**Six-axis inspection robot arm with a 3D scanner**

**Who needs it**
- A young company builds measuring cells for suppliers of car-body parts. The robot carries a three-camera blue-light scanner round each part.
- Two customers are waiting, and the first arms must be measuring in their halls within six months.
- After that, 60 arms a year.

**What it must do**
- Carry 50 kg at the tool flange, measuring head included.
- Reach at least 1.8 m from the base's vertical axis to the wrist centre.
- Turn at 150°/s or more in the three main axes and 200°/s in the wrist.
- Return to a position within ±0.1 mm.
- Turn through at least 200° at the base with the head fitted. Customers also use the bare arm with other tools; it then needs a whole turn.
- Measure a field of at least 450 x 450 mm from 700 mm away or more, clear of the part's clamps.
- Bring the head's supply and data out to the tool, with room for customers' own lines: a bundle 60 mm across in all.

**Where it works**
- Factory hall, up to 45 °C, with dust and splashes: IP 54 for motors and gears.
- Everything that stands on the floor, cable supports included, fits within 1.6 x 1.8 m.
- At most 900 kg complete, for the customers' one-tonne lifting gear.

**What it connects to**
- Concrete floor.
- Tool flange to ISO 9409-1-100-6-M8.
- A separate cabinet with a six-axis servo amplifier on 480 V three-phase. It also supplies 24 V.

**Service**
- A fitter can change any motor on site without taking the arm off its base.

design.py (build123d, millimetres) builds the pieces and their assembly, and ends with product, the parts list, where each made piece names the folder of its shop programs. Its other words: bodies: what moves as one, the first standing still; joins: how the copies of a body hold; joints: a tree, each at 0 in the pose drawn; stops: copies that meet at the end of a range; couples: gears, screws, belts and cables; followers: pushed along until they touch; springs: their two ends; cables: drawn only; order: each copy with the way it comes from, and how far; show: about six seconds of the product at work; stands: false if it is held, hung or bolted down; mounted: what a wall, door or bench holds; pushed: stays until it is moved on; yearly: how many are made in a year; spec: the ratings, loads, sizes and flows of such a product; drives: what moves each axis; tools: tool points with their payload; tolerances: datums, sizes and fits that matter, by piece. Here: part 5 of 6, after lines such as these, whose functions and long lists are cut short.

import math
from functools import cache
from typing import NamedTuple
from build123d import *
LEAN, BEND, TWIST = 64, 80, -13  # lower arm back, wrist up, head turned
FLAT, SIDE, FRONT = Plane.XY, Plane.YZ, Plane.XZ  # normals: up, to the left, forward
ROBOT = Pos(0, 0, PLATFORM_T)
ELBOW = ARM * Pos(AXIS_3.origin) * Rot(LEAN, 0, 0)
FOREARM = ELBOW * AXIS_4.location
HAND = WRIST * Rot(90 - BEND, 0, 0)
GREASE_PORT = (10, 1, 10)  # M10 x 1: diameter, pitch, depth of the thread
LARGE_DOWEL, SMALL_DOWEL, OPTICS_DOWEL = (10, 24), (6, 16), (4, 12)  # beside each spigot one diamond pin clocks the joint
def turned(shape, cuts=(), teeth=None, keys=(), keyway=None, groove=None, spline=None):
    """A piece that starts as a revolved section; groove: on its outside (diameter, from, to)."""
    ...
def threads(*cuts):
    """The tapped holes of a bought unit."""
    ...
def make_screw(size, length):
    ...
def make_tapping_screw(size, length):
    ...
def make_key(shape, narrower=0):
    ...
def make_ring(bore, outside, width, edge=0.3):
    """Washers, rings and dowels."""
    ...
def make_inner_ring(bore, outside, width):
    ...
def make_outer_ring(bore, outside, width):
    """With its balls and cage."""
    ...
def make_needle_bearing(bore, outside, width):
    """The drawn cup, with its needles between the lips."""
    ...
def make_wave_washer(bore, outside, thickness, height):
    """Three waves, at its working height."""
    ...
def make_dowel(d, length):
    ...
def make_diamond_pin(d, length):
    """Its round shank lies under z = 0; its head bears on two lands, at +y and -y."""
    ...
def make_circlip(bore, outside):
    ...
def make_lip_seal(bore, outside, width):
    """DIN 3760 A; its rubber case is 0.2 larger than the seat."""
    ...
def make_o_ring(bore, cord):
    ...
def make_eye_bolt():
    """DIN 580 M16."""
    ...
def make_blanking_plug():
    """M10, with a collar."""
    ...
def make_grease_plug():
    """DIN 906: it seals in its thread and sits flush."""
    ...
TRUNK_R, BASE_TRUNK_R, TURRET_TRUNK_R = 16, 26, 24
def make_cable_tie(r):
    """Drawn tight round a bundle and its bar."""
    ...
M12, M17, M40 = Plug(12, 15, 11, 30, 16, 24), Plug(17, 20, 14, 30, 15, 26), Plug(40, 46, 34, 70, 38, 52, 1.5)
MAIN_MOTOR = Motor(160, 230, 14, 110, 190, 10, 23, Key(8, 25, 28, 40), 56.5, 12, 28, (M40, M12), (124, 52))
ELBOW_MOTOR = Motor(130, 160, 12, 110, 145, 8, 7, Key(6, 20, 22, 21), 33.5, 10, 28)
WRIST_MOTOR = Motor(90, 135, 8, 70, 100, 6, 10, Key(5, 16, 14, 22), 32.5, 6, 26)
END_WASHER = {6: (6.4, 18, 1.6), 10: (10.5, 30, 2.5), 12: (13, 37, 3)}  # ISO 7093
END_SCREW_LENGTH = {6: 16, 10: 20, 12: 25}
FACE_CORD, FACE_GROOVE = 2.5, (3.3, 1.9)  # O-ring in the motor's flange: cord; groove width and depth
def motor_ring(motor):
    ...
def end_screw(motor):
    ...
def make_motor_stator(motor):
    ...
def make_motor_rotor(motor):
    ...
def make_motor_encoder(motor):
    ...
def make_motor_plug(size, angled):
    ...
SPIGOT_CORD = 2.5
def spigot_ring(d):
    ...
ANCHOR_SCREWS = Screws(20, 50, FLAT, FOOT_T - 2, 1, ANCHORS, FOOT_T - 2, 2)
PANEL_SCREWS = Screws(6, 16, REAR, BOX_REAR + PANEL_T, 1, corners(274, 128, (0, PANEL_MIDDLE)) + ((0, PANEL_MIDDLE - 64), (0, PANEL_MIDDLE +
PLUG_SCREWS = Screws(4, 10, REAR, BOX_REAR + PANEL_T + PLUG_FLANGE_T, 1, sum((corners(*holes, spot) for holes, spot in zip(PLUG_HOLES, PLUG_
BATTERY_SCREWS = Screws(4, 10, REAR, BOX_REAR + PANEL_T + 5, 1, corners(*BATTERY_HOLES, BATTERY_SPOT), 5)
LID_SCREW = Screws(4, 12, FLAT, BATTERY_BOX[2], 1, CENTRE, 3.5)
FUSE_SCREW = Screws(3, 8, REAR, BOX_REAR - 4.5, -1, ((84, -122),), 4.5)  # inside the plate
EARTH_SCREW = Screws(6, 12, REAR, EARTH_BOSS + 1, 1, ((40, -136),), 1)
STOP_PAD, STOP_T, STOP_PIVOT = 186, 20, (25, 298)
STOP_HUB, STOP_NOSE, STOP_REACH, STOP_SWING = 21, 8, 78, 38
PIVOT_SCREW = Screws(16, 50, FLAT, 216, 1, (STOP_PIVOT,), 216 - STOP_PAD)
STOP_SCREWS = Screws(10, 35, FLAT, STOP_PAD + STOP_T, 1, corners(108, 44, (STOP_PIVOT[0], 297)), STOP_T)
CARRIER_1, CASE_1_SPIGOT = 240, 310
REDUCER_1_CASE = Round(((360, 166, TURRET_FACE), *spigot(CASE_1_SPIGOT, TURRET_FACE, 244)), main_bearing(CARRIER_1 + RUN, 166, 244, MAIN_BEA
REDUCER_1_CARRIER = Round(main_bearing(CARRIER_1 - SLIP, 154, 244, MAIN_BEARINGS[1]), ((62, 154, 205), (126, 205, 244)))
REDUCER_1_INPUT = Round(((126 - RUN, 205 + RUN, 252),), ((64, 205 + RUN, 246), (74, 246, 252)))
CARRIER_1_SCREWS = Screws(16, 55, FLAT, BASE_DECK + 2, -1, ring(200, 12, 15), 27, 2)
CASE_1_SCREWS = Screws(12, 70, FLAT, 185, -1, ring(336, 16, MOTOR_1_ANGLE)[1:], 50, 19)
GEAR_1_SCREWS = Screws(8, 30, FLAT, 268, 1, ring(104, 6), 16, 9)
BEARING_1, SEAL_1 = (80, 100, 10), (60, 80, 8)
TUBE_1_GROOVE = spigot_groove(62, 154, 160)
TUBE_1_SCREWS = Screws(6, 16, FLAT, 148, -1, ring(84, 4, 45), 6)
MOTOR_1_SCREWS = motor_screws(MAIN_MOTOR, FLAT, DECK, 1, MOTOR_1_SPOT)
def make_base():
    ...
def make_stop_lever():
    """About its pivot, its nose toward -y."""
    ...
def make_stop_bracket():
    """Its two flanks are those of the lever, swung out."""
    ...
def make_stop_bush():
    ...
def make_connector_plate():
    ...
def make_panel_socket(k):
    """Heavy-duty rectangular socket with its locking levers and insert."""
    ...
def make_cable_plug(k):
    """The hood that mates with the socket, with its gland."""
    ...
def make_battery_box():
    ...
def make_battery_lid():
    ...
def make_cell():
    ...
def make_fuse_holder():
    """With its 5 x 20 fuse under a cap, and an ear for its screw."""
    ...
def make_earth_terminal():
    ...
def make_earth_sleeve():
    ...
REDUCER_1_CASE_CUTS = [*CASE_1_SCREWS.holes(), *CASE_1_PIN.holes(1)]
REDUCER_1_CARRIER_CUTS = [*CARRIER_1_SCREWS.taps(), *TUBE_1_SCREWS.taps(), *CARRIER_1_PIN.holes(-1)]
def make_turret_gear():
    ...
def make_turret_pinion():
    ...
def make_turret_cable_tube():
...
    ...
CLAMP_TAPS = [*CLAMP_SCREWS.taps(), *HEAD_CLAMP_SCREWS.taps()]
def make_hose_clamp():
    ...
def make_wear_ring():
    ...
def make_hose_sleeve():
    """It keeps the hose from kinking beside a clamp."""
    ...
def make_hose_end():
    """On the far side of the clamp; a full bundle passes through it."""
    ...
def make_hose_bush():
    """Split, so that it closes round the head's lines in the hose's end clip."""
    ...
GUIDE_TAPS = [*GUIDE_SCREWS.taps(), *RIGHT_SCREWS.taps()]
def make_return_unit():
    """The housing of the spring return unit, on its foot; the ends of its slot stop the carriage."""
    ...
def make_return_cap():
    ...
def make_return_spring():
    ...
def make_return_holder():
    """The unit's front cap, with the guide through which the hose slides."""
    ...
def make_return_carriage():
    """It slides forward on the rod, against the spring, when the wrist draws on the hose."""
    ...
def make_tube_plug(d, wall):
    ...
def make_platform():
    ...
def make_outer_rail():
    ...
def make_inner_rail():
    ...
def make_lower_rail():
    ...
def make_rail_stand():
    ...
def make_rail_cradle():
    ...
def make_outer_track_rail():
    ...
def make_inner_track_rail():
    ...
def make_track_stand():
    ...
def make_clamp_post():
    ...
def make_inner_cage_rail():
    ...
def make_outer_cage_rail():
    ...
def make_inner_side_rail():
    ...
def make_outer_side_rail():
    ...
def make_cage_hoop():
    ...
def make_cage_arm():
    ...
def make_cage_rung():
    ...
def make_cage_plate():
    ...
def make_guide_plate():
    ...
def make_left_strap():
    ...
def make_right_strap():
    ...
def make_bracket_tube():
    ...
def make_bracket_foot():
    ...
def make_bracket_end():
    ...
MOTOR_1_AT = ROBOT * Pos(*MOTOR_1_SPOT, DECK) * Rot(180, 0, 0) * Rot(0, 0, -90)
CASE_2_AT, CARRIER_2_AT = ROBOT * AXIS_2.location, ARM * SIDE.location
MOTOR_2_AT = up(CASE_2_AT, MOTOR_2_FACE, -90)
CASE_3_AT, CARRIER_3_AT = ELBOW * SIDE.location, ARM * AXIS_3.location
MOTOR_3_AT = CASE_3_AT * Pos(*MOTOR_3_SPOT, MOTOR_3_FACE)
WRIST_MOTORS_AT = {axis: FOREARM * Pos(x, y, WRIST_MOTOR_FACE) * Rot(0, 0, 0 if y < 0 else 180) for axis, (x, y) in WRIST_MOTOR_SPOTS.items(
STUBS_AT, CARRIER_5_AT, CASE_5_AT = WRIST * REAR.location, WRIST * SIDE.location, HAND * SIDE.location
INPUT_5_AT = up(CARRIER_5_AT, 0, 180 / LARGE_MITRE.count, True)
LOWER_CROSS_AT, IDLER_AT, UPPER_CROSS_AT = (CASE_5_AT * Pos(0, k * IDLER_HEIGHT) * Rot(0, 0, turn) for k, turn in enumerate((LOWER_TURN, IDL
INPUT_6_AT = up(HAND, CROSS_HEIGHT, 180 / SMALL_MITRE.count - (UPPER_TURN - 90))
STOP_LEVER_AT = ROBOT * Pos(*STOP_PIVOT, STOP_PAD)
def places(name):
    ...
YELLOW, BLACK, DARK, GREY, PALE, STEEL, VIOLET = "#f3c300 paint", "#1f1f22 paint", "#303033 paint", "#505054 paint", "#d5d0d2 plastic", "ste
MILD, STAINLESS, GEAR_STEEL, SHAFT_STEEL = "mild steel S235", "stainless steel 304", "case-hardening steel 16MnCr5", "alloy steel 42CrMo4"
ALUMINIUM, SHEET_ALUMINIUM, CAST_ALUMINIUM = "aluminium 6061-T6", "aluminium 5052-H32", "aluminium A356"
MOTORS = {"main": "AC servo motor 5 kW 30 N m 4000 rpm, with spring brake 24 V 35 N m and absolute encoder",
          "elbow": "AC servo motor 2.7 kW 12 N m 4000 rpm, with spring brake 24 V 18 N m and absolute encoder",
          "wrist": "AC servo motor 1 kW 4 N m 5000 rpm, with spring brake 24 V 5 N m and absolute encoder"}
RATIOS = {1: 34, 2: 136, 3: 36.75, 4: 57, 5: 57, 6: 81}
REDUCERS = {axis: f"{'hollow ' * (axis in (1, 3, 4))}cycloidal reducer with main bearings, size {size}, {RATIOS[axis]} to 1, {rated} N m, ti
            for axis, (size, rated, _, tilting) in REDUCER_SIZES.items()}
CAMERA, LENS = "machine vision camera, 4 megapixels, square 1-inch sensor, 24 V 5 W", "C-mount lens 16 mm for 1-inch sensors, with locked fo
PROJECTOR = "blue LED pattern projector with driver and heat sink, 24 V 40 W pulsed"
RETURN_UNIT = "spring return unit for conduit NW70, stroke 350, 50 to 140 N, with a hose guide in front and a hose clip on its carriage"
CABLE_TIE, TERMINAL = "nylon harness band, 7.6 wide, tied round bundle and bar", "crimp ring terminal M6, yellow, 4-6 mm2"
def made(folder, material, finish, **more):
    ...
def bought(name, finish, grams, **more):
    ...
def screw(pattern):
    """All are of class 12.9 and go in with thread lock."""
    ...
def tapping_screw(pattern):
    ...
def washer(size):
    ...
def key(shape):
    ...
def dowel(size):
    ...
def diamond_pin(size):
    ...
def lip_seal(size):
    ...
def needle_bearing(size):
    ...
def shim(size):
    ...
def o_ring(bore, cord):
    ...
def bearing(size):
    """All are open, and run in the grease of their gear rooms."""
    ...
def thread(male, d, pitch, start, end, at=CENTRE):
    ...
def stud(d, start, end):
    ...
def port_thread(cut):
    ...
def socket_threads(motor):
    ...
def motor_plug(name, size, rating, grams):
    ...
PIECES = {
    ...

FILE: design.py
    "Turret seal": lip_seal(SEAL_1),
    "Turret cable tube": made("turret_cable_tube", "steel C45", STEEL),
    "Turret tube screw": screw(TUBE_1_SCREWS),
    "Turret tube O-ring": o_ring(*(TUBE_1_GROOVE[0], SPIGOT_CORD)),
    "Turret": made("turret", "ductile iron", YELLOW),
    "Turret cable tie": bought(CABLE_TIE, "black plastic", 4, material="PA6"),
    "Main motor stator": bought(MOTORS["main"], BLACK, 20000, threads=socket_threads(MAIN_MOTOR)),
    "Main motor encoder": bought(MOTORS["main"], "#b5192b plastic", 400),
    "Main motor rotor": bought(MOTORS["main"], STEEL, 8500, threads=threads(*end_screw(MAIN_MOTOR).taps())),
    "Main motor O-ring": o_ring(*motor_ring(MAIN_MOTOR)),
    "Turret pinion": made("turret_pinion", GEAR_STEEL, STEEL),
    "Turret pinion washer": washer(MAIN_MOTOR.end_screw),
    "Turret pinion screw with thread lock": screw(end_screw(MAIN_MOTOR)),
    "Turret motor screw": screw(MOTOR_1_SCREWS),
    "Shoulder motor screw": screw(MOTOR_2_SCREWS),
    "Turret cover": made("turret_cover", CAST_ALUMINIUM, YELLOW),
    "Turret cover screw": screw(COVER_SCREWS),
    "Shoulder buffer": bought("rubber stop buffer 56 x 16 with stud M10", "#2f2f33 rubber", 90, material="rubber NBR", threads=stud(10, -BUFFER_T, -BUFFER_T - 16)),
    "Blanking plug": bought("blanking plug M10 with collar", "zinc steel", 8, threads=stud(10, 0, -8)),
    "Grease plug": bought("taper screw plug DIN906 M10x1, steel, hexagon socket 5", "zinc steel", 4, threads=thread(True, *GREASE_PORT[:2], 0, -8)),
    "Grommet": bought("split cable bush for a 56 mm hole, rubber", "black rubber", None, material="rubber NBR"),
    "Cable duct": made("cable_duct", CAST_ALUMINIUM, YELLOW),
    "Duct screw": screw(DUCT_SCREWS),
    "Duct lid": made("duct_lid", SHEET_ALUMINIUM, YELLOW),
    "Duct lid screw": screw(DUCT_LID_SCREWS),
    "Shoulder reducer case": bought(REDUCERS[2], BLACK, 14500),
    "Shoulder reducer carrier": bought(REDUCERS[2], BLACK, 30000, threads=threads(*REDUCER_2_CARRIER_CUTS)),
    "Shoulder reducer input": bought(REDUCERS[2], STEEL, 900),
    "Shoulder reducer O-ring": o_ring(*spigot_ring(CASE_2_SPIGOT)),
    "Shoulder case screw": screw(CASE_2_SCREWS),
    "Lower arm": made("lower_arm", "ductile iron", YELLOW),
    "Hub screw": screw(HUB_SCREWS),
    "Hub bolt": screw(HUB_BOLTS),
    "Arm head cover": made("arm_head_cover", MILD, YELLOW),
    "Head cover screw": screw(HEAD_COVER_SCREWS),
    "Arm window cover": made("arm_window_cover", MILD, YELLOW),
    "Window cover screw": screw(WINDOW_SCREWS),
    "Elbow reducer case": bought(REDUCERS[3], BLACK, 9500),
    "Elbow reducer carrier": bought(REDUCERS[3], BLACK, 9500, threads=threads(*REDUCER_3_CARRIER_CUTS)),
    "Elbow reducer input": bought(REDUCERS[3], STEEL, 1600, threads=threads(*GEAR_3_SCREWS.taps())),
    "Elbow reducer O-ring": o_ring(*spigot_ring(CASE_3_SPIGOT)),
    "Elbow carrier screw": screw(CARRIER_3_SCREWS),
    "Elbow case screw": screw(CASE_3_SCREWS),
    "Elbow gear": made("elbow_gear", GEAR_STEEL, STEEL),
    "Elbow gear screw": screw(GEAR_3_SCREWS),
    "Elbow gear bearing inner ring": bearing(BEARING_3),
    "Elbow gear bearing outer ring": bearing(BEARING_3),
    "Elbow seal": lip_seal(SEAL_3),
    "Elbow cable tube": made("elbow_cable_tube", "steel C45", STEEL),
    "Elbow tube screw": screw(TUBE_3_SCREWS),
    "Elbow tube O-ring": o_ring(*(TUBE_3_GROOVE[0], SPIGOT_CORD)),
    "Cable tie": bought(CABLE_TIE, "black plastic", 4, material="PA6"),
    "Elbow housing": made("elbow_housing", CAST_ALUMINIUM, YELLOW),
    "Elbow motor stator": bought(MOTORS["elbow"], BLACK, 8800, threads=socket_threads(ELBOW_MOTOR)),
    "Elbow motor encoder": bought(MOTORS["elbow"], "#b5192b plastic", 300),
    "Elbow motor rotor": bought(MOTORS["elbow"], STEEL, 3900, threads=threads(*end_screw(ELBOW_MOTOR).taps())),
    "Elbow motor O-ring": o_ring(*motor_ring(ELBOW_MOTOR)),
    "Elbow pinion": made("elbow_pinion", GEAR_STEEL, STEEL),
    "Elbow pinion washer": washer(ELBOW_MOTOR.end_screw),
    "Elbow pinion screw with thread lock": screw(end_screw(ELBOW_MOTOR)),
    "Elbow motor screw": screw(MOTOR_3_SCREWS),
    "Motor plate": made("motor_plate", ALUMINIUM, "aluminium"),
    "Motor plate screw": screw(PLATE_SCREWS),
    "Motor plate dowel": dowel(PLATE_DOWEL),
    "Wrist motor stator": bought(MOTORS["wrist"], BLACK, 3000, threads=socket_threads(WRIST_MOTOR)),
    "Wrist motor encoder": bought(MOTORS["wrist"], "#b5192b plastic", 150),
    "Wrist motor rotor": bought(MOTORS["wrist"], STEEL, 1300, threads=threads(*end_screw(WRIST_MOTOR).taps())),
    "Wrist motor O-ring": o_ring(*motor_ring(WRIST_MOTOR)),
    "Roll pinion": made("roll_pinion", GEAR_STEEL, STEEL),
    "Bend pinion": made("bend_pinion", GEAR_STEEL, STEEL),
    "Twist pinion": made("twist_pinion", GEAR_STEEL, STEEL),
    "Wrist pinion washer": washer(WRIST_MOTOR.end_screw),
    "Wrist pinion screw with thread lock": screw(end_screw(WRIST_MOTOR)),
    "Wrist motor screw": screw(WRIST_MOTOR_SCREWS),
    "Angled power plug": motor_plug("angled circular plug", M40, "630 V 70 A", 420),
    "Motor plug": motor_plug("circular plug", M17, "630 V 20 A", 40),
    "Angled motor plug": motor_plug("angled circular plug", M17, "630 V 20 A", 50),
    "Encoder plug": motor_plug("circular plug", M12, "30 V 2 A", 20),
    "Angled encoder plug": motor_plug("angled circular plug", M12, "30 V 2 A", 24),
    "Elbow hood": made("elbow_hood", CAST_ALUMINIUM, YELLOW),
    "Hood screw": screw(HOOD_SCREWS),
    "Motor cover": made("motor_cover", CAST_ALUMINIUM, YELLOW),
    "Elbow side plate": made("elbow_side_plate", SHEET_ALUMINIUM, YELLOW),
    "Side plate screw": screw(SIDE_SCREWS),
    "User plate": made("user_plate", ALUMINIUM, YELLOW),
    "User plate screw": screw(USER_SCREWS),
    "User socket": bought("heavy-duty panel socket with lid, 24 V signals", "#a9abad paint", 180, material="aluminium A380"),
    "User socket screw": screw(USER_SOCKET_SCREWS),
    "User plate cap": bought("snap-in hole plug for a 22 mm hole, nylon", "white plastic", None, material="PA6"),
    "Roll reducer case": bought(REDUCERS[4], BLACK, 2900),
    "Roll reducer carrier": bought(REDUCERS[4], BLACK, 6200, threads=threads(*FOREARM_SCREWS.taps())),
    "Roll reducer input": bought(REDUCERS[4], STEEL, 1100, threads=threads(*WHEEL_4_SCREWS.taps())),
    "Roll reducer O-ring": o_ring(*spigot_ring(CASE_4_SPIGOT)),
    "Roll case screw": screw(CASE_4_SCREWS),
    "Roll wheel": made("roll_wheel", GEAR_STEEL, STEEL),
    "Roll wheel screw": screw(WHEEL_4_SCREWS),
    "Bend wheel": made("bend_wheel", GEAR_STEEL, STEEL),
    "Twist wheel": made("twist_wheel", GEAR_STEEL, STEEL),
    "Bend wheel bearing inner ring": bearing(BEARING_61806),
    "Bend wheel bearing outer ring": bearing(BEARING_61806),
    "Twist shaft bearing inner ring": bearing(BEARING_6801),
    "Twist shaft bearing outer ring": bearing(BEARING_6801),
    "Twist wheel bearing inner ring": bearing(BEARING_6001),
    "Twist wheel bearing outer ring": bearing(BEARING_6001),
    "Wave washer shim": shim(WAVE_SHIM),
    "Wave washer": bought("wave spring washer for bearing 6001, 27.6 x 23 x 0.3, 40 N", STEEL, 0.43, material="spring steel", flexible=True),
    "Bend wheel needle bearing": needle_bearing(NEEDLES_30),
    "Bend wheel seal": lip_seal(SEAL_30),
    "Twist shaft needle bearing": needle_bearing(NEEDLES_12),
    "Twist shaft seal": lip_seal(SEAL_12),
    "Forearm": made("forearm", CAST_ALUMINIUM, YELLOW),
    "Forearm screw": screw(FOREARM_SCREWS),
    "Small diamond pin": diamond_pin(SMALL_DOWEL),
    "Wrist O-ring": o_ring(*(CENTRING_D, FACE_CORD)),
    "Outer shaft": made("outer_shaft", "structural steel S355", STEEL),
    "Outer sleeve": made("outer_sleeve", SHAFT_STEEL, STEEL),
    "Inner shaft": made("inner_shaft", "structural steel S355", STEEL),
    "Inner sleeve": made("inner_sleeve", SHAFT_STEEL, STEEL),
    "Wrist body": made("wrist_body", "ductile iron", YELLOW),
    "Wrist screw": screw(WRIST_SCREWS),
    "Centring ring": made("centring_ring", "steel C45", STEEL),
    "Neck seal": lip_seal(NECK_SEAL),
    "Outer stub": made("outer_stub", GEAR_STEEL, STEEL),
    "Inner stub": made("inner_stub", GEAR_STEEL, STEEL),
    "Neck bearing inner ring": bearing(BEARING_6006),
    "Neck bearing outer ring": bearing(BEARING_6006),
    "Neck shim": shim(NECK_SHIM),
    "Stub shim": shim(STUB_SHIM),
    "Stub circlip": bought("internal circlip DIN472 21 x 1", "blackened steel", 1, material="spring steel", flexible=True),
    "Large mitre gear": bought("mitre bevel gear, module 2, 24 teeth, hardened and ground, bore 25 with low keyway 8 x 2", STEEL, None, material=GEAR_STEEL),
    "Large mitre key": key(LARGE_MITRE.key),
    "Small mitre gear": bought("mitre bevel gear, module 1.5, 20 teeth, hardened and ground, bore 10 with keyway", STEEL, None, material=GEAR_STEEL),
    "Small mitre key": key(SMALL_MITRE.key),
    "Spur key": key(SPUR_KEY),
    "Cross shaft": made("cross_shaft", SHAFT_STEEL, STEEL),
    "Spur gear": made("spur_gear", GEAR_STEEL, STEEL),
    "Shaft circlip": bought("shaft circlip DIN 471 12 x 1", "blackened steel", 0.5, material="spring steel", flexible=True),
    "Cross shaft bearing inner ring": bearing(BEARING_6001),
    "Cross shaft bearing outer ring": bearing(BEARING_6001),
    "Bend reducer case": bought(REDUCERS[5], BLACK, 5200, threads=port_thread(ANVIL_PORTS[5])),
    "Bend reducer carrier": bought(REDUCERS[5], BLACK, 4300, threads=threads(*CARRIER_5_SCREWS.taps(FLAT))),
    "Bend reducer input": bought(REDUCERS[5], STEEL, 380),
    "Bend reducer O-ring": o_ring(*spigot_ring(CASE_5_SPIGOT)),
    "Reducer plug": bought("screw plug DIN908 M10x1 with collar, steel, hexagon socket 5, with thread sealant", "blackened steel", 6, threads=thread(True, *GREASE_PORT[:2], 0, -8)),
    "Bend case screw": screw(CASE_5_SCREWS),
    "Bend carrier screw": screw(CARRIER_5_SCREWS),
    "Wrist housing": made("wrist_housing", "ductile iron", YELLOW),
    "Cartridge": made("cartridge", "steel C45", STEEL),
    "Cartridge shim": made("cartridge_shim", STAINLESS, STEEL),
    "Cartridge screw": screw(CARTRIDGE_SCREWS),
    "Wrist support bearing inner ring": bearing(BEARING_61808),
    "Wrist support bearing outer ring": bearing(BEARING_61808),
    "Wrist seal": lip_seal(BEARING_61808),
    "Idler pin": made("idler_pin", SHAFT_STEEL, STEEL),
    "Idler": made("idler", GEAR_STEEL, STEEL),
    "Idler bearing inner ring": bearing(BEARING_6001),
    "Idler bearing outer ring": bearing(BEARING_6001),
    "Wrist cover": made("wrist_cover", ALUMINIUM, YELLOW),
    "Wrist cover screw": screw(WRIST_COVER_SCREWS),
    "Twist reducer case": bought(REDUCERS[6], BLACK, 2100),
    "Twist reducer carrier": bought(REDUCERS[6], BLACK, 2700, threads=threads(*FLANGE_SCREWS.taps()) + port_thread(ANVIL_PORTS[6])),
    "Twist reducer input": bought(REDUCERS[6], STEEL, 85),
    "Twist reducer O-ring": o_ring(*spigot_ring(CASE_6_SPIGOT)),
    "Twist case screw": screw(CASE_6_SCREWS),
    "Tool flange": made("tool_flange", "steel C45", "blackened steel"),
    "Flange screw": screw(FLANGE_SCREWS),
    "Flange dowel": dowel(FLANGE_DOWEL),
    "Adapter plate": made("adapter_plate", ALUMINIUM, "#4b4b4e anodised aluminium"),
    "Adapter ring": made("adapter_ring", ALUMINIUM, "aluminium"),
    "Adapter spool": made("adapter_spool", ALUMINIUM, "#6e6c6c anodised aluminium"),
    "Adapter screw": screw(ADAPTER_SCREWS),
    "Scanner foot": made("scanner_foot", ALUMINIUM, "aluminium"),
    "Foot screw": screw(FOOT_SCREWS),
    "Scanner post": made("scanner_post", ALUMINIUM, "black anodised aluminium"),
    "Scanner post screw": screw(SCANNER_POST_SCREWS),
    "Lower shell": made("lower_shell", CAST_ALUMINIUM, GREY),
    "Upper shell": made("upper_shell", CAST_ALUMINIUM, GREY),
    "Aiming laser": bought("laser module 9 x 21 with driver and lead, red, class 2, 24 V 20 mA", "#1b1b1e paint", 6, material="brass C360"),
    "Neck screw": screw(NECK_SCREWS),
    "Front shell screw": screw(FRONT_SHELL_SCREWS),
    "Rear shell screw": screw(REAR_SHELL_SCREWS),
    "Optical frame": made("optical_frame", ALUMINIUM, "black anodised aluminium"),
    "Frame screw": screw(FRAME_SCREWS),
    "Camera bridge": made("camera_bridge", ALUMINIUM, "black anodised aluminium"),

    "Bridge screw": screw(BRIDGE_SCREWS),
    "Optics dowel": dowel(OPTICS_DOWEL),
    "Camera": bought(CAMERA, BLACK, 300, material="aluminium 6061-T6", threads=threads(*CAMERA_SCREWS.taps()) + thread(False, *C_MOUNT)),
    "Camera lens": bought(LENS, "#1b1b1e paint", 230, material="aluminium 6061-T6", threads=thread(True, *C_MOUNT)),
    "Camera lens window": bought(LENS, "#4a2420 glass", 8, material="glass"),
    "Camera screw": screw(CAMERA_SCREWS),
    "Projector": bought(PROJECTOR, "#18181a paint", 750, material="aluminium 6061-T6", threads=threads(*PROJECTOR_SCREWS.taps())),
    "Projector window": bought(PROJECTOR, "#2c4048 glass", 9, material="glass"),
    "Projector screw": screw(PROJECTOR_SCREWS),
    "LED board": made("led_board", "FR4", "white"),
    "Side diffuser": made("side_diffuser", "PA12", PALE),
    "Top diffuser": made("top_diffuser", "PA12", PALE),
    "Diffuser screw": screw(SIDE_RING_SCREWS),
    "Rear cap": made("rear_cap", "PA12", "#a3a1a0 paint"),
    "Cap screw": screw(CAP_SCREWS),
    "Fan filter": bought("filter disc 62 x 8, open-cell polyurethane foam", "black foam", 1, material="foam"),
    "Fan": bought("axial fan 60 x 60 x 25, 24 V 2 W", "black plastic", 60, material="PBT-GF30"),
    "Fan screw": tapping_screw(FAN_SCREWS),
    "Trigger board": made("trigger_board", "FR4", "green"),
    "Board screw": screw(BOARD_SCREWS),
    "Supply connector": bought("M12 circular panel connector with its plug, Y-coded, 30 V, 4 poles of 6 A and 4 for signals", "nickel", 45, material="brass C360", threads=thread(True, GLAND_D, 1.5, 0, 12)),
    "Head connector": bought("M12 circular panel connector with its plug, X-coded, 8 poles for data", "nickel", 45, material="brass C360", threads=thread(True, GLAND_D, 1.5, 0, 12)),
    "Angled head connector": bought("M12 circular panel connector with its angled plug, X-coded, 8 poles for data", "nickel", 55, material="brass C360", threads=thread(True, GLAND_D, 1.5, 0, 12)),
    "Connector ring": bought("knurled lock ring M16 x 1.5", "nickel", 5, material="brass C360", threads=thread(False, GLAND_D, 1.5, 0, 4)),
    "Outer rail": made("outer_rail", MILD, DARK),
    "Inner rail": made("inner_rail", MILD, DARK),
    "Lower rail": made("lower_rail", MILD, DARK),
    "Rail stand": made("rail_stand", MILD, DARK),
    "Rail cradle": made("rail_cradle", MILD, DARK),
    "Stand screw": screw(STAND_SCREWS),
    "Rail plug": bought("ribbed plug for round tube 22 x 2", "black plastic", 2, material="LDPE"),
    "Clamp post": made("clamp_post", MILD, DARK),
    "Post screw": screw(POST_SCREWS),
    "Hose clamp": bought("hinged hose clip NW70, polyamide", "#26262a plastic", 230, material="PA6-GF30", threads=threads(*CLAMP_TAPS)),
    "Clamp screw": screw(CLAMP_SCREWS),
    "Inner cage rail": made("inner_cage_rail", MILD, DARK),
    "Outer cage rail": made("outer_cage_rail", MILD, DARK),
    "Inner side rail": made("inner_side_rail", MILD, DARK),
    "Outer side rail": made("outer_side_rail", MILD, DARK),
    "Cage hoop": made("cage_hoop", MILD, DARK),
    "Cage arm": made("cage_arm", MILD, DARK),
    "Cage plate": made("cage_plate", MILD, DARK),
    "Cage screw": screw(CAGE_SCREWS),
    "Guide plate": made("guide_plate", MILD, DARK),
    "Guide plate screw": screw(GUIDE_PLATE_SCREWS),
    "Return unit": bought(RETURN_UNIT, "aluminium", 4800, material="aluminium 6063-T6", threads=threads(*GUIDE_TAPS)),
    "Return holder": bought(RETURN_UNIT, "#26262a plastic", 400, material="PA6-GF30"),
    "Return cap": bought(RETURN_UNIT, "#26262a plastic", 120, material="PA6-GF30"),
    "Return carriage": bought(RETURN_UNIT, "#26262a plastic", 650, material="PA6-GF30"),
    "Return spring": bought(RETURN_UNIT, "zinc steel", 180, material="spring steel"),
    "Return unit screw": screw(GUIDE_SCREWS),
    "Left strap": made("left_strap", MILD, DARK),
    "Left strap screw": screw(LEFT_SCREWS),
    "Right strap": made("right_strap", MILD, DARK),
    "Right strap screw": screw(RIGHT_SCREWS),
    "Bracket tube": made("bracket_tube", STAINLESS, "stainless steel"),
    "Bracket plug": bought("ribbed plug for round tube 25 x 2.5", "black plastic", 3, material="LDPE"),
    "Bracket foot": made("bracket_foot", STAINLESS, "stainless steel"),
    "Bracket end": made("bracket_end", STAINLESS, "stainless steel"),
    "Bracket screw": screw(BRACKET_SCREWS),
    "Base hose": bought("corrugated conduit NW70, polyurethane", VIOLET, 1900, material="TPU"),
    "Turret hose": bought("corrugated conduit NW70, polyurethane", VIOLET, 1100, material="TPU"),
    "Right hose": bought("corrugated conduit NW70, polyurethane", VIOLET, 90, material="TPU"),
    "Elbow hose": bought("corrugated conduit NW70, polyurethane", VIOLET, 430, material="TPU"),
    "Head hose": bought("corrugated conduit NW70, polyurethane", VIOLET, 380, material="TPU"),
    "Hose sleeve": bought("bend sleeve, a split clip for conduit NW70, polyamide", "#26262a plastic", 110, material="PA6"),
    "Hose end": bought("end clip for conduit NW70 with a 60 mm opening, polyamide", "#26262a plastic", 80, material="PA6"),
    "Hose bush": bought("split strain relief bush for a 60 mm hole, for a bundle of 20 mm, rubber", "black rubber", None, material="rubber NBR"),
    "Wear ring": bought("wear ring, a split clip for conduit NW70, polyamide", "#26262a plastic", 140, material="PA6"),
    "Outer track rail": made("outer_track_rail", MILD, DARK),
    "Inner track rail": made("inner_track_rail", MILD, DARK),
    "Track stand": made("track_stand", MILD, DARK),
    "Track screw": screw(TRACK_SCREWS),
    "Cage rung": made("cage_rung", MILD, DARK),
}

if __name__ == "__main__":
    assembly = Compound(children=[
        *[place * make_platform() for place in places("Platform")],  # Platform
        *[place * make_base() for place in places("Base")],  # Base
        *[place * make_screw(ANCHOR_SCREWS.size, ANCHOR_SCREWS.length) for place in places("Anchor screw")],  # Anchor screw
        *[place * make_dowel(*LARGE_DOWEL) for place in places("Large dowel")],  # Large dowel
        *[place * make_diamond_pin(*LARGE_DOWEL) for place in places("Large diamond pin")],  # Large diamond pin
        *[place * make_eye_bolt() for place in places("Eye bolt")],  # Eye bolt
        *[place * make_stop_lever() for place in places("Stop lever")],  # Stop lever
        *[place * make_stop_bracket() for place in places("Stop bracket")],  # Stop bracket
        *[place * make_stop_bush() for place in places("Stop bush")],  # Stop bush
        *[place * make_screw(PIVOT_SCREW.size, PIVOT_SCREW.length) for place in places("Stop pivot screw")],  # Stop pivot screw
        *[place * make_screw(STOP_SCREWS.size, STOP_SCREWS.length) for place in places("Stop bracket screw")],  # Stop bracket screw
        *[place * make_connector_plate() for place in places("Connector plate")],  # Connector plate
        *[place * make_screw(PANEL_SCREWS.size, PANEL_SCREWS.length) for place in places("Connector plate screw")],  # Connector plate screw
        *[place * make_panel_socket(0) for place in places("Panel socket")],  # Panel socket
        *[place * make_screw(PLUG_SCREWS.size, PLUG_SCREWS.length) for place in places("Panel socket screw")],  # Panel socket screw
        *[place * make_cable_plug(0) for place in places("Cable plug")],  # Cable plug
        *[place * make_panel_socket(1) for place in places("Signal socket")],  # Signal socket
        *[place * make_cable_plug(1) for place in places("Signal plug")],  # Signal plug
        *[place * make_battery_box() for place in places("Battery box")],  # Battery box
        *[place * make_screw(BATTERY_SCREWS.size, BATTERY_SCREWS.length) for place in places("Battery box screw")],  # Battery box screw
        *[place * make_cell() for place in places("Encoder cell")],  # Encoder cell
        *[place * make_fuse_holder() for place in places("Fuse holder")],  # Fuse holder
        *[place * make_screw(FUSE_SCREW.size, FUSE_SCREW.length) for place in places("Fuse holder screw")],  # Fuse holder screw
        *[place * make_earth_terminal() for place in places("Earth terminal")],  # Earth terminal
        *[place * make_earth_sleeve() for place in places("Earth terminal sleeve")],  # Earth terminal sleeve
        *[place * make_screw(EARTH_SCREW.size, EARTH_SCREW.length) for place in places("Earth screw")],  # Earth screw
        *[place * make_cable_tie(BASE_TRUNK_R) for place in places("Base cable tie")],  # Base cable tie
        *[place * make_battery_lid() for place in places("Battery lid")],  # Battery lid
        *[place * make_screw(LID_SCREW.size, LID_SCREW.length) for place in places("Battery lid screw")],  # Battery lid screw
        *[place * turned(REDUCER_1_CASE, REDUCER_1_CASE_CUTS) for place in places("Turret reducer case")],  # Turret reducer case
        *[place * turned(REDUCER_1_CARRIER, REDUCER_1_CARRIER_CUTS) for place in places("Turret reducer carrier")],  # Turret reducer carrier
        *[place * turned(REDUCER_1_INPUT, GEAR_1_SCREWS.taps()) for place in places("Turret reducer input")],  # Turret reducer input
        *[place * make_o_ring(*spigot_ring(CASE_1_SPIGOT)) for place in places("Turret reducer O-ring")],  # Turret reducer O-ring
        *[place * make_screw(CARRIER_1_SCREWS.size, CARRIER_1_SCREWS.length) for place in places("Turret carrier screw")],  # Turret carrier screw
        *[place * make_screw(CASE_1_SCREWS.size, CASE_1_SCREWS.length) for place in places("Turret case screw")],  # Turret case screw
        *[place * make_turret_gear() for place in places("Turret gear")],  # Turret gear
        *[place * make_screw(GEAR_1_SCREWS.size, GEAR_1_SCREWS.length) for place in places("Turret gear screw")],  # Turret gear screw
        *[place * make_inner_ring(*BEARING_1) for place in places("Turret gear bearing inner ring")],  # Turret gear bearing inner ring
        *[place * make_outer_ring(*BEARING_1) for place in places("Turret gear bearing outer ring")],  # Turret gear bearing outer ring
        *[place * make_lip_seal(*SEAL_1) for place in places("Turret seal")],  # Turret seal
        *[place * make_turret_cable_tube() for place in places("Turret cable tube")],  # Turret cable tube
        *[place * make_screw(TUBE_1_SCREWS.size, TUBE_1_SCREWS.length) for place in places("Turret tube screw")],  # Turret tube screw
        *[place * make_o_ring(*(TUBE_1_GROOVE[0], SPIGOT_CORD)) for place in places("Turret tube O-ring")],  # Turret tube O-ring
        *[place * make_turret() for place in places("Turret")],  # Turret
        *[place * make_cable_tie(TURRET_TRUNK_R) for place in places("Turret cable tie")],  # Turret cable tie
        *[place * make_motor_stator(MAIN_MOTOR) for place in places("Main motor stator")],  # Main motor stator
        *[place * make_motor_encoder(MAIN_MOTOR) for place in places("Main motor encoder")],  # Main motor encoder
        *[place * make_motor_rotor(MAIN_MOTOR) for place in places("Main motor rotor")],  # Main motor rotor
        *[place * make_o_ring(*motor_ring(MAIN_MOTOR)) for place in places("Main motor O-ring")],  # Main motor O-ring
        *[place * make_turret_pinion() for place in places("Turret pinion")],  # Turret pinion
        *[place * make_ring(*END_WASHER[MAIN_MOTOR.end_screw]) for place in places("Turret pinion washer")],  # Turret pinion washer
        *[place * make_screw(MAIN_MOTOR.end_screw, END_SCREW_LENGTH[MAIN_MOTOR.end_screw]) for place in places("Turret pinion screw with thread lock")],  # Turret pinion screw with thread lock
        *[place * make_screw(MOTOR_1_SCREWS.size, MOTOR_1_SCREWS.length) for place in places("Turret motor screw")],  # Turret motor screw
        *[place * make_screw(MOTOR_2_SCREWS.size, MOTOR_2_SCREWS.length) for place in places("Shoulder motor screw")],  # Shoulder motor screw
        *[place * make_turret_cover() for place in places("Turret cover")],  # Turret cover
        *[place * make_screw(COVER_SCREWS.size, COVER_SCREWS.length) for place in places("Turret cover screw")],  # Turret cover screw
        *[place * make_buffer() for place in places("Shoulder buffer")],  # Shoulder buffer
        *[place * make_blanking_plug() for place in places("Blanking plug")],  # Blanking plug
        *[place * make_grease_plug() for place in places("Grease plug")],  # Grease plug
        *[place * make_grommet() for place in places("Grommet")],  # Grommet
        *[place * make_cable_duct() for place in places("Cable duct")],  # Cable duct
        *[place * make_screw(DUCT_SCREWS.size, DUCT_SCREWS.length) for place in places("Duct screw")],  # Duct screw
        *[place * make_duct_lid() for place in places("Duct lid")],  # Duct lid
        *[place * make_screw(DUCT_LID_SCREWS.size, DUCT_LID_SCREWS.length) for place in places("Duct lid screw")],  # Duct lid screw
        *[place * turned(REDUCER_2_CASE, REDUCER_2_CASE_CUTS) for place in places("Shoulder reducer case")],  # Shoulder reducer case
        *[place * turned(REDUCER_2_CARRIER, REDUCER_2_CARRIER_CUTS) for place in places("Shoulder reducer carrier")],  # Shoulder reducer carrier
        *[place * make_shoulder_input() for place in places("Shoulder reducer input")],  # Shoulder reducer input
        *[place * make_o_ring(*spigot_ring(CASE_2_SPIGOT)) for place in places("Shoulder reducer O-ring")],  # Shoulder reducer O-ring
        *[place * make_screw(CASE_2_SCREWS.size, CASE_2_SCREWS.length) for place in places("Shoulder case screw")],  # Shoulder case screw
        *[place * make_lower_arm() for place in places("Lower arm")],  # Lower arm
        *[place * make_screw(HUB_SCREWS.size, HUB_SCREWS.length) for place in places("Hub screw")],  # Hub screw
        *[place * make_screw(HUB_BOLTS.size, HUB_BOLTS.length) for place in places("Hub bolt")],  # Hub bolt
        *[place * make_arm_head_cover() for place in places("Arm head cover")],  # Arm head cover
        *[place * make_screw(HEAD_COVER_SCREWS.size, HEAD_COVER_SCREWS.length) for place in places("Head cover screw")],  # Head cover screw
        *[place * make_arm_window_cover() for place in places("Arm window cover")],  # Arm window cover
        *[place * make_screw(WINDOW_SCREWS.size, WINDOW_SCREWS.length) for place in places("Window cover screw")],  # Window cover screw
        *[place * turned(REDUCER_3_CASE, REDUCER_3_CASE_CUTS) for place in places("Elbow reducer case")],  # Elbow reducer case
        *[place * turned(REDUCER_3_CARRIER, REDUCER_3_CARRIER_CUTS) for place in places("Elbow reducer carrier")],  # Elbow reducer carrier
        *[place * turned(REDUCER_3_INPUT, GEAR_3_SCREWS.taps()) for place in places("Elbow reducer input")],  # Elbow reducer input
        *[place * make_o_ring(*spigot_ring(CASE_3_SPIGOT)) for place in places("Elbow reducer O-ring")],  # Elbow reducer O-ring
        *[place * make_screw(CARRIER_3_SCREWS.size, CARRIER_3_SCREWS.length) for place in places("Elbow carrier screw")],  # Elbow carrier screw
        *[place * make_screw(CASE_3_SCREWS.size, CASE_3_SCREWS.length) for place in places("Elbow case screw")],  # Elbow case screw
        *[place * make_elbow_gear() for place in places("Elbow gear")],  # Elbow gear
        *[place * make_screw(GEAR_3_SCREWS.size, GEAR_3_SCREWS.length) for place in places("Elbow gear screw")],  # Elbow gear screw
        *[place * make_inner_ring(*BEARING_3) for place in places("Elbow gear bearing inner ring")],  # Elbow gear bearing inner ring
        *[place * make_outer_ring(*BEARING_3) for place in places("Elbow gear bearing outer ring")],  # Elbow gear bearing outer ring
        *[place * make_lip_seal(*SEAL_3) for place in places("Elbow seal")],  # Elbow seal
        *[place * make_elbow_cable_tube() for place in places("Elbow cable tube")],  # Elbow cable tube
        *[place * make_screw(TUBE_3_SCREWS.size, TUBE_3_SCREWS.length) for place in places("Elbow tube screw")],  # Elbow tube screw
        *[place * make_o_ring(*(TUBE_3_GROOVE[0], SPIGOT_CORD)) for place in places("Elbow tube O-ring")],  # Elbow tube O-ring
        *[place * make_cable_tie(TRUNK_R) for place in places("Cable tie")],  # Cable tie
        *[place * make_elbow_housing() for place in places("Elbow housing")],  # Elbow housing
        *[place * make_motor_stator(ELBOW_MOTOR) for place in places("Elbow motor stator")],  # Elbow motor stator
        *[place * make_motor_encoder(ELBOW_MOTOR) for place in places("Elbow motor encoder")],  # Elbow motor encoder
        *[place * make_motor_rotor(ELBOW_MOTOR) for place in places("Elbow motor rotor")],  # Elbow motor rotor
        *[place * make_o_ring(*motor_ring(ELBOW_MOTOR)) for place in places("Elbow motor O-ring")],  # Elbow motor O-ring
        *[place * make_elbow_pinion() for place in places("Elbow pinion")],  # Elbow pinion
        *[place * make_ring(*END_WASHER[ELBOW_MOTOR.end_screw]) for place in places("Elbow pinion washer")],  # Elbow pinion washer
        *[place * make_screw(ELBOW_MOTOR.end_screw, END_SCREW_LENGTH[ELBOW_MOTOR.end_screw]) for place in places("Elbow pinion screw with thread lock")],  # Elbow pinion screw with thread lock
        *[place * make_screw(MOTOR_3_SCREWS.size, MOTOR_3_SCREWS.length) for place in places("Elbow motor screw")],  # Elbow motor screw
        *[place * make_motor_plate() for place in places("Motor plate")],  # Motor plate
        *[place * make_screw(PLATE_SCREWS.size, PLATE_SCREWS.length) for place in places("Motor plate screw")],  # Motor plate screw
        *[place * make_dowel(*PLATE_DOWEL) for place in places("Motor plate dowel")],  # Motor plate dowel
        *[place * make_motor_stator(WRIST_MOTOR) for place in places("Wrist motor stator")],  # Wrist motor stator
        *[place * make_motor_encoder(WRIST_MOTOR) for place in places("Wrist motor encoder")],  # Wrist motor encoder
        *[place * make_motor_rotor(WRIST_MOTOR) for place in places("Wrist motor rotor")],  # Wrist motor rotor
        *[place * make_o_ring(*motor_ring(WRIST_MOTOR)) for place in places("Wrist motor O-ring")],  # Wrist motor O-ring
        *[place * make_roll_pinion() for place in places("Roll pinion")],  # Roll pinion
        *[place * make_bend_pinion() for place in places("Bend pinion")],  # Bend pinion
        *[place * make_twist_pinion() for place in places("Twist pinion")],  # Twist pinion
        *[place * make_ring(*END_WASHER[WRIST_MOTOR.end_screw]) for place in places("Wrist pinion washer")],  # Wrist pinion washer
        *[place * make_screw(WRIST_MOTOR.end_screw, END_SCREW_LENGTH[WRIST_MOTOR.end_screw]) for place in places("Wrist pinion screw with thread lock")],  # Wrist pinion screw with thread lock
        *[place * make_screw(WRIST_MOTOR_SCREWS.size, WRIST_MOTOR_SCREWS.length) for place in places("Wrist motor screw")],  # Wrist motor screw
        *[place * make_motor_plug(M40, True) for place in places("Angled power plug")],  # Angled power plug
        *[place * make_motor_plug(M17, False) for place in places("Motor plug")],  # Motor plug
        *[place * make_motor_plug(M17, True) for place in places("Angled motor plug")],  # Angled motor plug
        *[place * make_motor_plug(M12, False) for place in places("Encoder plug")],  # Encoder plug
        *[place * make_motor_plug(M12, True) for place in places("Angled encoder plug")],  # Angled encoder plug
        *[place * make_elbow_hood() for place in places("Elbow hood")],  # Elbow hood
        *[place * make_screw(HOOD_SCREWS.size, HOOD_SCREWS.length) for place in places("Hood screw")],  # Hood screw
        *[place * make_motor_cover() for place in places("Motor cover")],  # Motor cover
        *[place * make_elbow_side_plate() for place in places("Elbow side plate")],  # Elbow side plate
        *[place * make_screw(SIDE_SCREWS.size, SIDE_SCREWS.length) for place in places("Side plate screw")],  # Side plate screw
        *[place * make_user_plate() for place in places("User plate")],  # User plate
        *[place * make_screw(USER_SCREWS.size, USER_SCREWS.length) for place in places("User plate screw")],  # User plate screw
        *[place * make_user_socket() for place in places("User socket")],  # User socket
        *[place * make_screw(USER_SOCKET_SCREWS.size, USER_SOCKET_SCREWS.length) for place in places("User socket screw")],  # User socket screw
        *[place * make_user_cap() for place in places("User plate cap")],  # User plate cap
        *[place * turned(REDUCER_4_CASE, REDUCER_4_CASE_CUTS) for place in places("Roll reducer case")],  # Roll reducer case
        *[place * turned(REDUCER_4_CARRIER, [*FOREARM_SCREWS.taps(), *CARRIER_4_PIN.holes(1)]) for place in places("Roll reducer carrier")],  # Roll reducer carrier
        *[place * turned(REDUCER_4_INPUT, WHEEL_4_SCREWS.taps()) for place in places("Roll reducer input")],  # Roll reducer input
        *[place * make_o_ring(*spigot_ring(CASE_4_SPIGOT)) for place in places("Roll reducer O-ring")],  # Roll reducer O-ring
        *[place * make_screw(CASE_4_SCREWS.size, CASE_4_SCREWS.length) for place in places("Roll case screw")],  # Roll case screw
        *[place * make_roll_wheel() for place in places("Roll wheel")],  # Roll wheel
        *[place * make_screw(WHEEL_4_SCREWS.size, WHEEL_4_SCREWS.length) for place in places("Roll wheel screw")],  # Roll wheel screw
        *[place * make_bend_wheel() for place in places("Bend wheel")],  # Bend wheel
        *[place * make_twist_wheel() for place in places("Twist wheel")],  # Twist wheel
        *[place * make_inner_ring(*BEARING_61806) for place in places("Bend wheel bearing inner ring")],  # Bend wheel bearing inner ring
        *[place * make_outer_ring(*BEARING_61806) for place in places("Bend wheel bearing outer ring")],  # Bend wheel bearing outer ring
        *[place * make_inner_ring(*BEARING_6801) for place in places("Twist shaft bearing inner ring")],  # Twist shaft bearing inner ring
        *[place * make_outer_ring(*BEARING_6801) for place in places("Twist shaft bearing outer ring")],  # Twist shaft bearing outer ring
        *[place * make_inner_ring(*BEARING_6001) for place in places("Twist wheel bearing inner ring")],  # Twist wheel bearing inner ring
        *[place * make_outer_ring(*BEARING_6001) for place in places("Twist wheel bearing outer ring")],  # Twist wheel bearing outer ring
        *[place * make_ring(*WAVE_SHIM, 0.05) for place in places("Wave washer shim")],  # Wave washer shim
        *[place * make_wave_washer(*WAVE_WASHER) for place in places("Wave washer")],  # Wave washer
        *[place * make_needle_bearing(*NEEDLES_30) for place in places("Bend wheel needle bearing")],  # Bend wheel needle bearing
        *[place * make_lip_seal(*SEAL_30) for place in places("Bend wheel seal")],  # Bend wheel seal
        *[place * make_needle_bearing(*NEEDLES_12) for place in places("Twist shaft needle bearing")],  # Twist shaft needle bearing
        *[place * make_lip_seal(*SEAL_12) for place in places("Twist shaft seal")],  # Twist shaft seal
        *[place * make_forearm() for place in places("Forearm")],  # Forearm
        *[place * make_screw(FOREARM_SCREWS.size, FOREARM_SCREWS.length) for place in places("Forearm screw")],  # Forearm screw
        *[place * make_diamond_pin(*SMALL_DOWEL) for place in places("Small diamond pin")],  # Small diamond pin
        *[place * make_o_ring(*(CENTRING_D, FACE_CORD)) for place in places("Wrist O-ring")],  # Wrist O-ring
        *[place * make_outer_shaft() for place in places("Outer shaft")],  # Outer shaft
        *[place * make_sleeve(OUTER_SLEEVE, OUTER_SPLINE) for place in places("Outer sleeve")],  # Outer sleeve
        *[place * make_inner_shaft() for place in places("Inner shaft")],  # Inner shaft
        *[place * make_sleeve(INNER_SLEEVE, INNER_SPLINE) for place in places("Inner sleeve")],  # Inner sleeve
        *[place * make_wrist_body() for place in places("Wrist body")],  # Wrist body
        *[place * make_screw(WRIST_SCREWS.size, WRIST_SCREWS.length) for place in places("Wrist screw")],  # Wrist screw
        *[place * make_centring_ring() for place in places("Centring ring")],  # Centring ring
        *[place * make_lip_seal(*NECK_SEAL) for place in places("Neck seal")],  # Neck seal
        *[place * make_outer_stub() for place in places("Outer stub")],  # Outer stub
        *[place * make_inner_stub() for place in places("Inner stub")],  # Inner stub
        *[place * make_inner_ring(*BEARING_6006) for place in places("Neck bearing inner ring")],  # Neck bearing inner ring

        *[place * make_outer_ring(*BEARING_6006) for place in places("Neck bearing outer ring")],  # Neck bearing outer ring
        *[place * make_ring(*NECK_SHIM, 0.05) for place in places("Neck shim")],  # Neck shim
        *[place * make_ring(*STUB_SHIM, 0.05) for place in places("Stub shim")],  # Stub shim
        *[place * make_circlip(18.4, CIRCLIP_GROOVE[0]) for place in places("Stub circlip")],  # Stub circlip
        *[place * make_mitre_gear(LARGE_MITRE) for place in places("Large mitre gear")],  # Large mitre gear
        *[place * make_key(LARGE_MITRE.key) for place in places("Large mitre key")],  # Large mitre key
        *[place * make_mitre_gear(SMALL_MITRE) for place in places("Small mitre gear")],  # Small mitre gear
        *[place * make_key(SMALL_MITRE.key) for place in places("Small mitre key")],  # Small mitre key
        *[place * make_key(SPUR_KEY) for place in places("Spur key")],  # Spur key
        *[place * make_cross_shaft() for place in places("Cross shaft")],  # Cross shaft
        *[place * make_spur_gear() for place in places("Spur gear")],  # Spur gear
        *[place * make_circlip(CROSS_GROOVE[0], 15.1) for place in places("Shaft circlip")],  # Shaft circlip
        *[place * make_inner_ring(*BEARING_6001) for place in places("Cross shaft bearing inner ring")],  # Cross shaft bearing inner ring
        *[place * make_outer_ring(*BEARING_6001) for place in places("Cross shaft bearing outer ring")],  # Cross shaft bearing outer ring
        *[place * make_bend_reducer_case() for place in places("Bend reducer case")],  # Bend reducer case
        *[place * turned(REDUCER_5_CARRIER, [*CARRIER_5_SCREWS.taps(FLAT), *CARRIER_5_PIN.holes(1, FLAT)]) for place in places("Bend reducer carrier")],  # Bend reducer carrier
        *[place * keyed_input(REDUCER_5_INPUT, LARGE_MITRE.key) for place in places("Bend reducer input")],  # Bend reducer input
        *[place * make_o_ring(*spigot_ring(CASE_5_SPIGOT)) for place in places("Bend reducer O-ring")],  # Bend reducer O-ring
        *[place * make_blanking_plug() for place in places("Reducer plug")],  # Reducer plug
        *[place * make_screw(CASE_5_SCREWS.size, CASE_5_SCREWS.length) for place in places("Bend case screw")],  # Bend case screw
        *[place * make_screw(CARRIER_5_SCREWS.size, CARRIER_5_SCREWS.length) for place in places("Bend carrier screw")],  # Bend carrier screw
        *[place * make_wrist_housing() for place in places("Wrist housing")],  # Wrist housing
        *[place * make_cartridge() for place in places("Cartridge")],  # Cartridge
        *[place * make_cartridge_shim() for place in places("Cartridge shim")],  # Cartridge shim
        *[place * make_screw(CARTRIDGE_SCREWS.size, CARTRIDGE_SCREWS.length) for place in places("Cartridge screw")],  # Cartridge screw
        *[place * make_inner_ring(*BEARING_61808) for place in places("Wrist support bearing inner ring")],  # Wrist support bearing inner ring
        *[place * make_outer_ring(*BEARING_61808) for place in places("Wrist support bearing outer ring")],  # Wrist support bearing outer ring
        *[place * make_lip_seal(*BEARING_61808) for place in places("Wrist seal")],  # Wrist seal
        *[place * make_idler_pin() for place in places("Idler pin")],  # Idler pin
        *[place * make_idler() for place in places("Idler")],  # Idler
        *[place * make_inner_ring(*BEARING_6001) for place in places("Idler bearing inner ring")],  # Idler bearing inner ring
        *[place * make_outer_ring(*BEARING_6001) for place in places("Idler bearing outer ring")],  # Idler bearing outer ring
        *[place * make_wrist_cover() for place in places("Wrist cover")],  # Wrist cover
        *[place * make_screw(WRIST_COVER_SCREWS.size, WRIST_COVER_SCREWS.length) for place in places("Wrist cover screw")],  # Wrist cover screw
        *[place * turned(REDUCER_6_CASE, [*CASE_6_SCREWS.holes(), *CASE_6_PIN.holes(-1)]) for place in places("Twist reducer case")],  # Twist reducer case
        *[place * turned(REDUCER_6_CARRIER, [*FLANGE_SCREWS.taps(), *CARRIER_6_PIN.holes(1), ANVIL_PORTS[6]]) for place in places("Twist reducer carrier")],  # Twist reducer carrier
        *[place * keyed_input(REDUCER_6_INPUT, SMALL_MITRE.key) for place in places("Twist reducer input")],  # Twist reducer input
        *[place * make_o_ring(*spigot_ring(CASE_6_SPIGOT)) for place in places("Twist reducer O-ring")],  # Twist reducer O-ring
        *[place * make_screw(CASE_6_SCREWS.size, CASE_6_SCREWS.length) for place in places("Twist case screw")],  # Twist case screw
        *[place * make_tool_flange() for place in places("Tool flange")],  # Tool flange
        *[place * make_screw(FLANGE_SCREWS.size, FLANGE_SCREWS.length) for place in places("Flange screw")],  # Flange screw
        *[place * make_dowel(*FLANGE_DOWEL) for place in places("Flange dowel")],  # Flange dowel
        *[place * make_adapter_plate() for place in places("Adapter plate")],  # Adapter plate
        *[place * make_adapter_ring() for place in places("Adapter ring")],  # Adapter ring
        *[place * make_adapter_spool() for place in places("Adapter spool")],  # Adapter spool
        *[place * make_screw(ADAPTER_SCREWS.size, ADAPTER_SCREWS.length) for place in places("Adapter screw")],  # Adapter screw
        *[place * make_scanner_foot() for place in places("Scanner foot")],  # Scanner foot
        *[place * make_screw(FOOT_SCREWS.size, FOOT_SCREWS.length) for place in places("Foot screw")],  # Foot screw
        *[place * make_scanner_post() for place in places("Scanner post")],  # Scanner post
        *[place * make_screw(SCANNER_POST_SCREWS.size, SCANNER_POST_SCREWS.length) for place in places("Scanner post screw")],  # Scanner post screw
        *[place * make_lower_shell() for place in places("Lower shell")],  # Lower shell
        *[place * make_upper_shell() for place in places("Upper shell")],  # Upper shell
        *[place * make_laser() for place in places("Aiming laser")],  # Aiming laser
        *[place * make_screw(NECK_SCREWS.size, NECK_SCREWS.length) for place in places("Neck screw")],  # Neck screw
        *[place * make_screw(FRONT_SHELL_SCREWS.size, FRONT_SHELL_SCREWS.length) for place in places("Front shell screw")],  # Front shell screw
        *[place * make_screw(REAR_SHELL_SCREWS.size, REAR_SHELL_SCREWS.length) for place in places("Rear shell screw")],  # Rear shell screw
        *[place * make_optical_frame() for place in places("Optical frame")],  # Optical frame
        *[place * make_screw(FRAME_SCREWS.size, FRAME_SCREWS.length) for place in places("Frame screw")],  # Frame screw
        *[place * make_camera_bridge() for place in places("Camera bridge")],  # Camera bridge
        *[place * make_screw(BRIDGE_SCREWS.size, BRIDGE_SCREWS.length) for place in places("Bridge screw")],  # Bridge screw
        *[place * make_dowel(*OPTICS_DOWEL) for place in places("Optics dowel")],  # Optics dowel
        *[place * make_camera() for place in places("Camera")],  # Camera
        *[place * make_lens() for place in places("Camera lens")],  # Camera lens
        *[place * make_lens_glass() for place in places("Camera lens window")],  # Camera lens window
        *[place * make_screw(CAMERA_SCREWS.size, CAMERA_SCREWS.length) for place in places("Camera screw")],  # Camera screw
        *[place * make_projector() for place in places("Projector")],  # Projector
        *[place * make_projector_glass() for place in places("Projector window")],  # Projector window
        *[place * make_screw(PROJECTOR_SCREWS.size, PROJECTOR_SCREWS.length) for place in places("Projector screw")],  # Projector screw
        *[place * make_led_board() for place in places("LED board")],  # LED board
        *[place * make_side_diffuser() for place in places("Side diffuser")],  # Side diffuser
        *[place * make_top_diffuser() for place in places("Top diffuser")],  # Top diffuser
        *[place * make_screw(SIDE_RING_SCREWS.size, SIDE_RING_SCREWS.length) for place in places("Diffuser screw")],  # Diffuser screw
        *[place * make_rear_cap() for place in places("Rear cap")],  # Rear cap
        *[place * make_screw(CAP_SCREWS.size, CAP_SCREWS.length) for place in places("Cap screw")],  # Cap screw
        *[place * make_fan_filter() for place in places("Fan filter")],  # Fan filter
        *[place * make_fan() for place in places("Fan")],  # Fan
        *[place * make_tapping_screw(FAN_SCREWS.size, FAN_SCREWS.length) for place in places("Fan screw")],  # Fan screw
        *[place * make_trigger_board() for place in places("Trigger board")],  # Trigger board
        *[place * make_screw(BOARD_SCREWS.size, BOARD_SCREWS.length) for place in places("Board screw")],  # Board screw
        *[place * make_gland() for place in places("Supply connector")],  # Supply connector
        *[place * make_gland() for place in places("Head connector")],  # Head connector
        *[place * make_gland(True) for place in places("Angled head connector")],  # Angled head connector
        *[place * make_ring(GLAND_D, 21, 4) for place in places("Connector ring")],  # Connector ring
        *[place * make_outer_rail() for place in places("Outer rail")],  # Outer rail
        *[place * make_inner_rail() for place in places("Inner rail")],  # Inner rail
        *[place * make_lower_rail() for place in places("Lower rail")],  # Lower rail
        *[place * make_rail_stand() for place in places("Rail stand")],  # Rail stand
        *[place * make_rail_cradle() for place in places("Rail cradle")],  # Rail cradle
        *[place * make_screw(STAND_SCREWS.size, STAND_SCREWS.length) for place in places("Stand screw")],  # Stand screw
        *[place * make_tube_plug(*RAIL_TUBE) for place in places("Rail plug")],  # Rail plug
        *[place * make_clamp_post() for place in places("Clamp post")],  # Clamp post
        *[place * make_screw(POST_SCREWS.size, POST_SCREWS.length) for place in places("Post screw")],  # Post screw
        *[place * make_hose_clamp() for place in places("Hose clamp")],  # Hose clamp
        *[place * make_screw(CLAMP_SCREWS.size, CLAMP_SCREWS.length) for place in places("Clamp screw")],  # Clamp screw
        *[place * make_inner_cage_rail() for place in places("Inner cage rail")],  # Inner cage rail
        *[place * make_outer_cage_rail() for place in places("Outer cage rail")],  # Outer cage rail
        *[place * make_inner_side_rail() for place in places("Inner side rail")],  # Inner side rail
        *[place * make_outer_side_rail() for place in places("Outer side rail")],  # Outer side rail
        *[place * make_cage_hoop() for place in places("Cage hoop")],  # Cage hoop
        *[place * make_cage_arm() for place in places("Cage arm")],  # Cage arm
        *[place * make_cage_plate() for place in places("Cage plate")],  # Cage plate
        *[place * make_screw(CAGE_SCREWS.size, CAGE_SCREWS.length) for place in places("Cage screw")],  # Cage screw
        *[place * make_guide_plate() for place in places("Guide plate")],  # Guide plate
        *[place * make_screw(GUIDE_PLATE_SCREWS.size, GUIDE_PLATE_SCREWS.length) for place in places("Guide plate screw")],  # Guide plate screw
        *[place * make_return_unit() for place in places("Return unit")],  # Return unit
        *[place * make_return_holder() for place in places("Return holder")],  # Return holder
        *[place * make_return_cap() for place in places("Return cap")],  # Return cap
        *[place * make_return_carriage() for place in places("Return carriage")],  # Return carriage
        *[place * make_return_spring() for place in places("Return spring")],  # Return spring
        *[place * make_screw(GUIDE_SCREWS.size, GUIDE_SCREWS.length) for place in places("Return unit screw")],  # Return unit screw
        *[place * make_left_strap() for place in places("Left strap")],  # Left strap
        *[place * make_screw(LEFT_SCREWS.size, LEFT_SCREWS.length) for place in places("Left strap screw")],  # Left strap screw
        *[place * make_right_strap() for place in places("Right strap")],  # Right strap
        *[place * make_screw(RIGHT_SCREWS.size, RIGHT_SCREWS.length) for place in places("Right strap screw")],  # Right strap screw
        *[place * make_bracket_tube() for place in places("Bracket tube")],  # Bracket tube
        *[place * make_tube_plug(*BRACKET_TUBE) for place in places("Bracket plug")],  # Bracket plug
        *[place * make_bracket_foot() for place in places("Bracket foot")],  # Bracket foot
        *[place * make_bracket_end() for place in places("Bracket end")],  # Bracket end
        *[place * make_screw(BRACKET_SCREWS.size, BRACKET_SCREWS.length) for place in places("Bracket screw")],  # Bracket screw
        *[place * hose(BASE_RUN) for place in places("Base hose")],  # Base hose
        *[place * hose(TURRET_RUN) for place in places("Turret hose")],  # Turret hose
        *[place * hose(RIGHT_RUN) for place in places("Right hose")],  # Right hose
        *[place * hose(ELBOW_RUN) for place in places("Elbow hose")],  # Elbow hose
        *[place * hose(HEAD_RUN) for place in places("Head hose")],  # Head hose
        *[place * make_hose_sleeve() for place in places("Hose sleeve")],  # Hose sleeve
        *[place * make_hose_end() for place in places("Hose end")],  # Hose end
        *[place * make_hose_bush() for place in places("Hose bush")],  # Hose bush
        *[place * make_wear_ring() for place in places("Wear ring")],  # Wear ring
        *[place * make_outer_track_rail() for place in places("Outer track rail")],  # Outer track rail
        *[place * make_inner_track_rail() for place in places("Inner track rail")],  # Inner track rail
        *[place * make_track_stand() for place in places("Track stand")],  # Track stand
        *[place * make_screw(TRACK_SCREWS.size, TRACK_SCREWS.length) for place in places("Track screw")],  # Track screw
        *[place * make_cage_rung() for place in places("Cage rung")],  # Cage rung
    ])

# ================================================================ axes and gearing
def spot(frame, x=0, y=0, z=0):
    return [round(v, 3) for v in (frame * Pos(x, y, z)).position]


def way(frame, x=0, y=0, z=1):
    return [round(v, 6) for v in ((frame * Pos(x, y, z)).position - frame.position).normalized()]


def hinge(name, on, moves, frame, z=0, sign=1, **more):
    return {"name": name, "type": "hinge", "on": on, "moves": moves, "at": spot(frame, z=z), "axis": way(frame, z=sign), **more}


# The ranges are the bare arm's. With dress pack and scanner the cell's software narrows them to what the hose gives: axis 1 from -150 to 90,
# axes 4 and 6 to 90 each way, and axis 5 to 100 each way from straight. It also keeps axes 2 and 3 from folding the arm into the turret or the rails; here they stay whole
JOINTS = [
    hinge("axis 1", "base", "turret", ROBOT, 200, range=[-180, 180]),
    hinge("axis 2", "turret", "lower arm", CASE_2_AT, 55, range=[LEAN - 90, LEAN + 135]),
    hinge("axis 3", "lower arm", "elbow", CASE_3_AT, 100, -1, range=[LEAN - 80, LEAN + 185]),
    hinge("axis 4", "elbow", "forearm", FOREARM, 10, range=[-360, 360]),
    hinge("axis 5", "forearm", "hand", CARRIER_5_AT, 0, -1, range=[-125 - BEND, 125 - BEND]),
    hinge("axis 6", "hand", "flange", HAND, 135, range=[-360 - TWIST, 360 - TWIST]),
]
STOP_HINGE = hinge("stop lever", "base", "stop lever", STOP_LEVER_AT, STOP_T / 2, range=[-STOP_SWING, STOP_SWING])
HOSE_RETURN = {"name": "hose return", "type": "slide", "on": "elbow", "moves": "carriage", "at": spot(ELBOW, ROD_SPOT[0], GUIDE_CLAMPS[1], ROD_SPOT[1]), "axis": way(ELBOW, 0, -1, 0),
               "range": [0, GUIDE_STROKE], "holds_by": "load"}
SPINDLES = [
    hinge("turret gear", "turret", "turret gear", ROBOT, 270), hinge("turret rotor", "turret", "turret rotor", MOTOR_1_AT, -60, -1),
    hinge("shoulder rotor", "turret", "shoulder rotor", MOTOR_2_AT, -60),
    hinge("elbow gear", "elbow", "elbow gear", CASE_3_AT, 30), hinge("elbow rotor", "elbow", "elbow rotor", MOTOR_3_AT, -60),
    hinge("roll wheel", "elbow", "roll wheel", FOREARM, -10), hinge("bend shaft", "forearm", "bend shaft", STUBS_AT, 100, -1), hinge("twist shaft", "elbow", "twist shaft", FOREARM, -94),
    *[hinge(f"{name} rotor", "elbow", f"{name} rotor", WRIST_MOTORS_AT[axis], -60) for name, axis in (("roll", 4), ("bend", 5), ("twist", 6))],
    hinge("bend input", "forearm", "bend input", INPUT_5_AT, 70),
    hinge("lower cross shaft", "hand", "lower cross shaft", LOWER_CROSS_AT, 50), hinge("idler", "hand", "idler", IDLER_AT, 91), hinge("upper cross shaft", "hand", "upper cross shaft", UPPER_CROSS_AT, 50),
    hinge("twist input", "hand", "twist input", INPUT_6_AT, 45),
]


def reducer(follows, axis, name, output):
    return {"follows": follows, "drive": f"axis {axis}", "ratio": RATIOS[axis], "between": [f"{name} reducer input-1", f"{name} reducer {output}-1"], "unit": True}
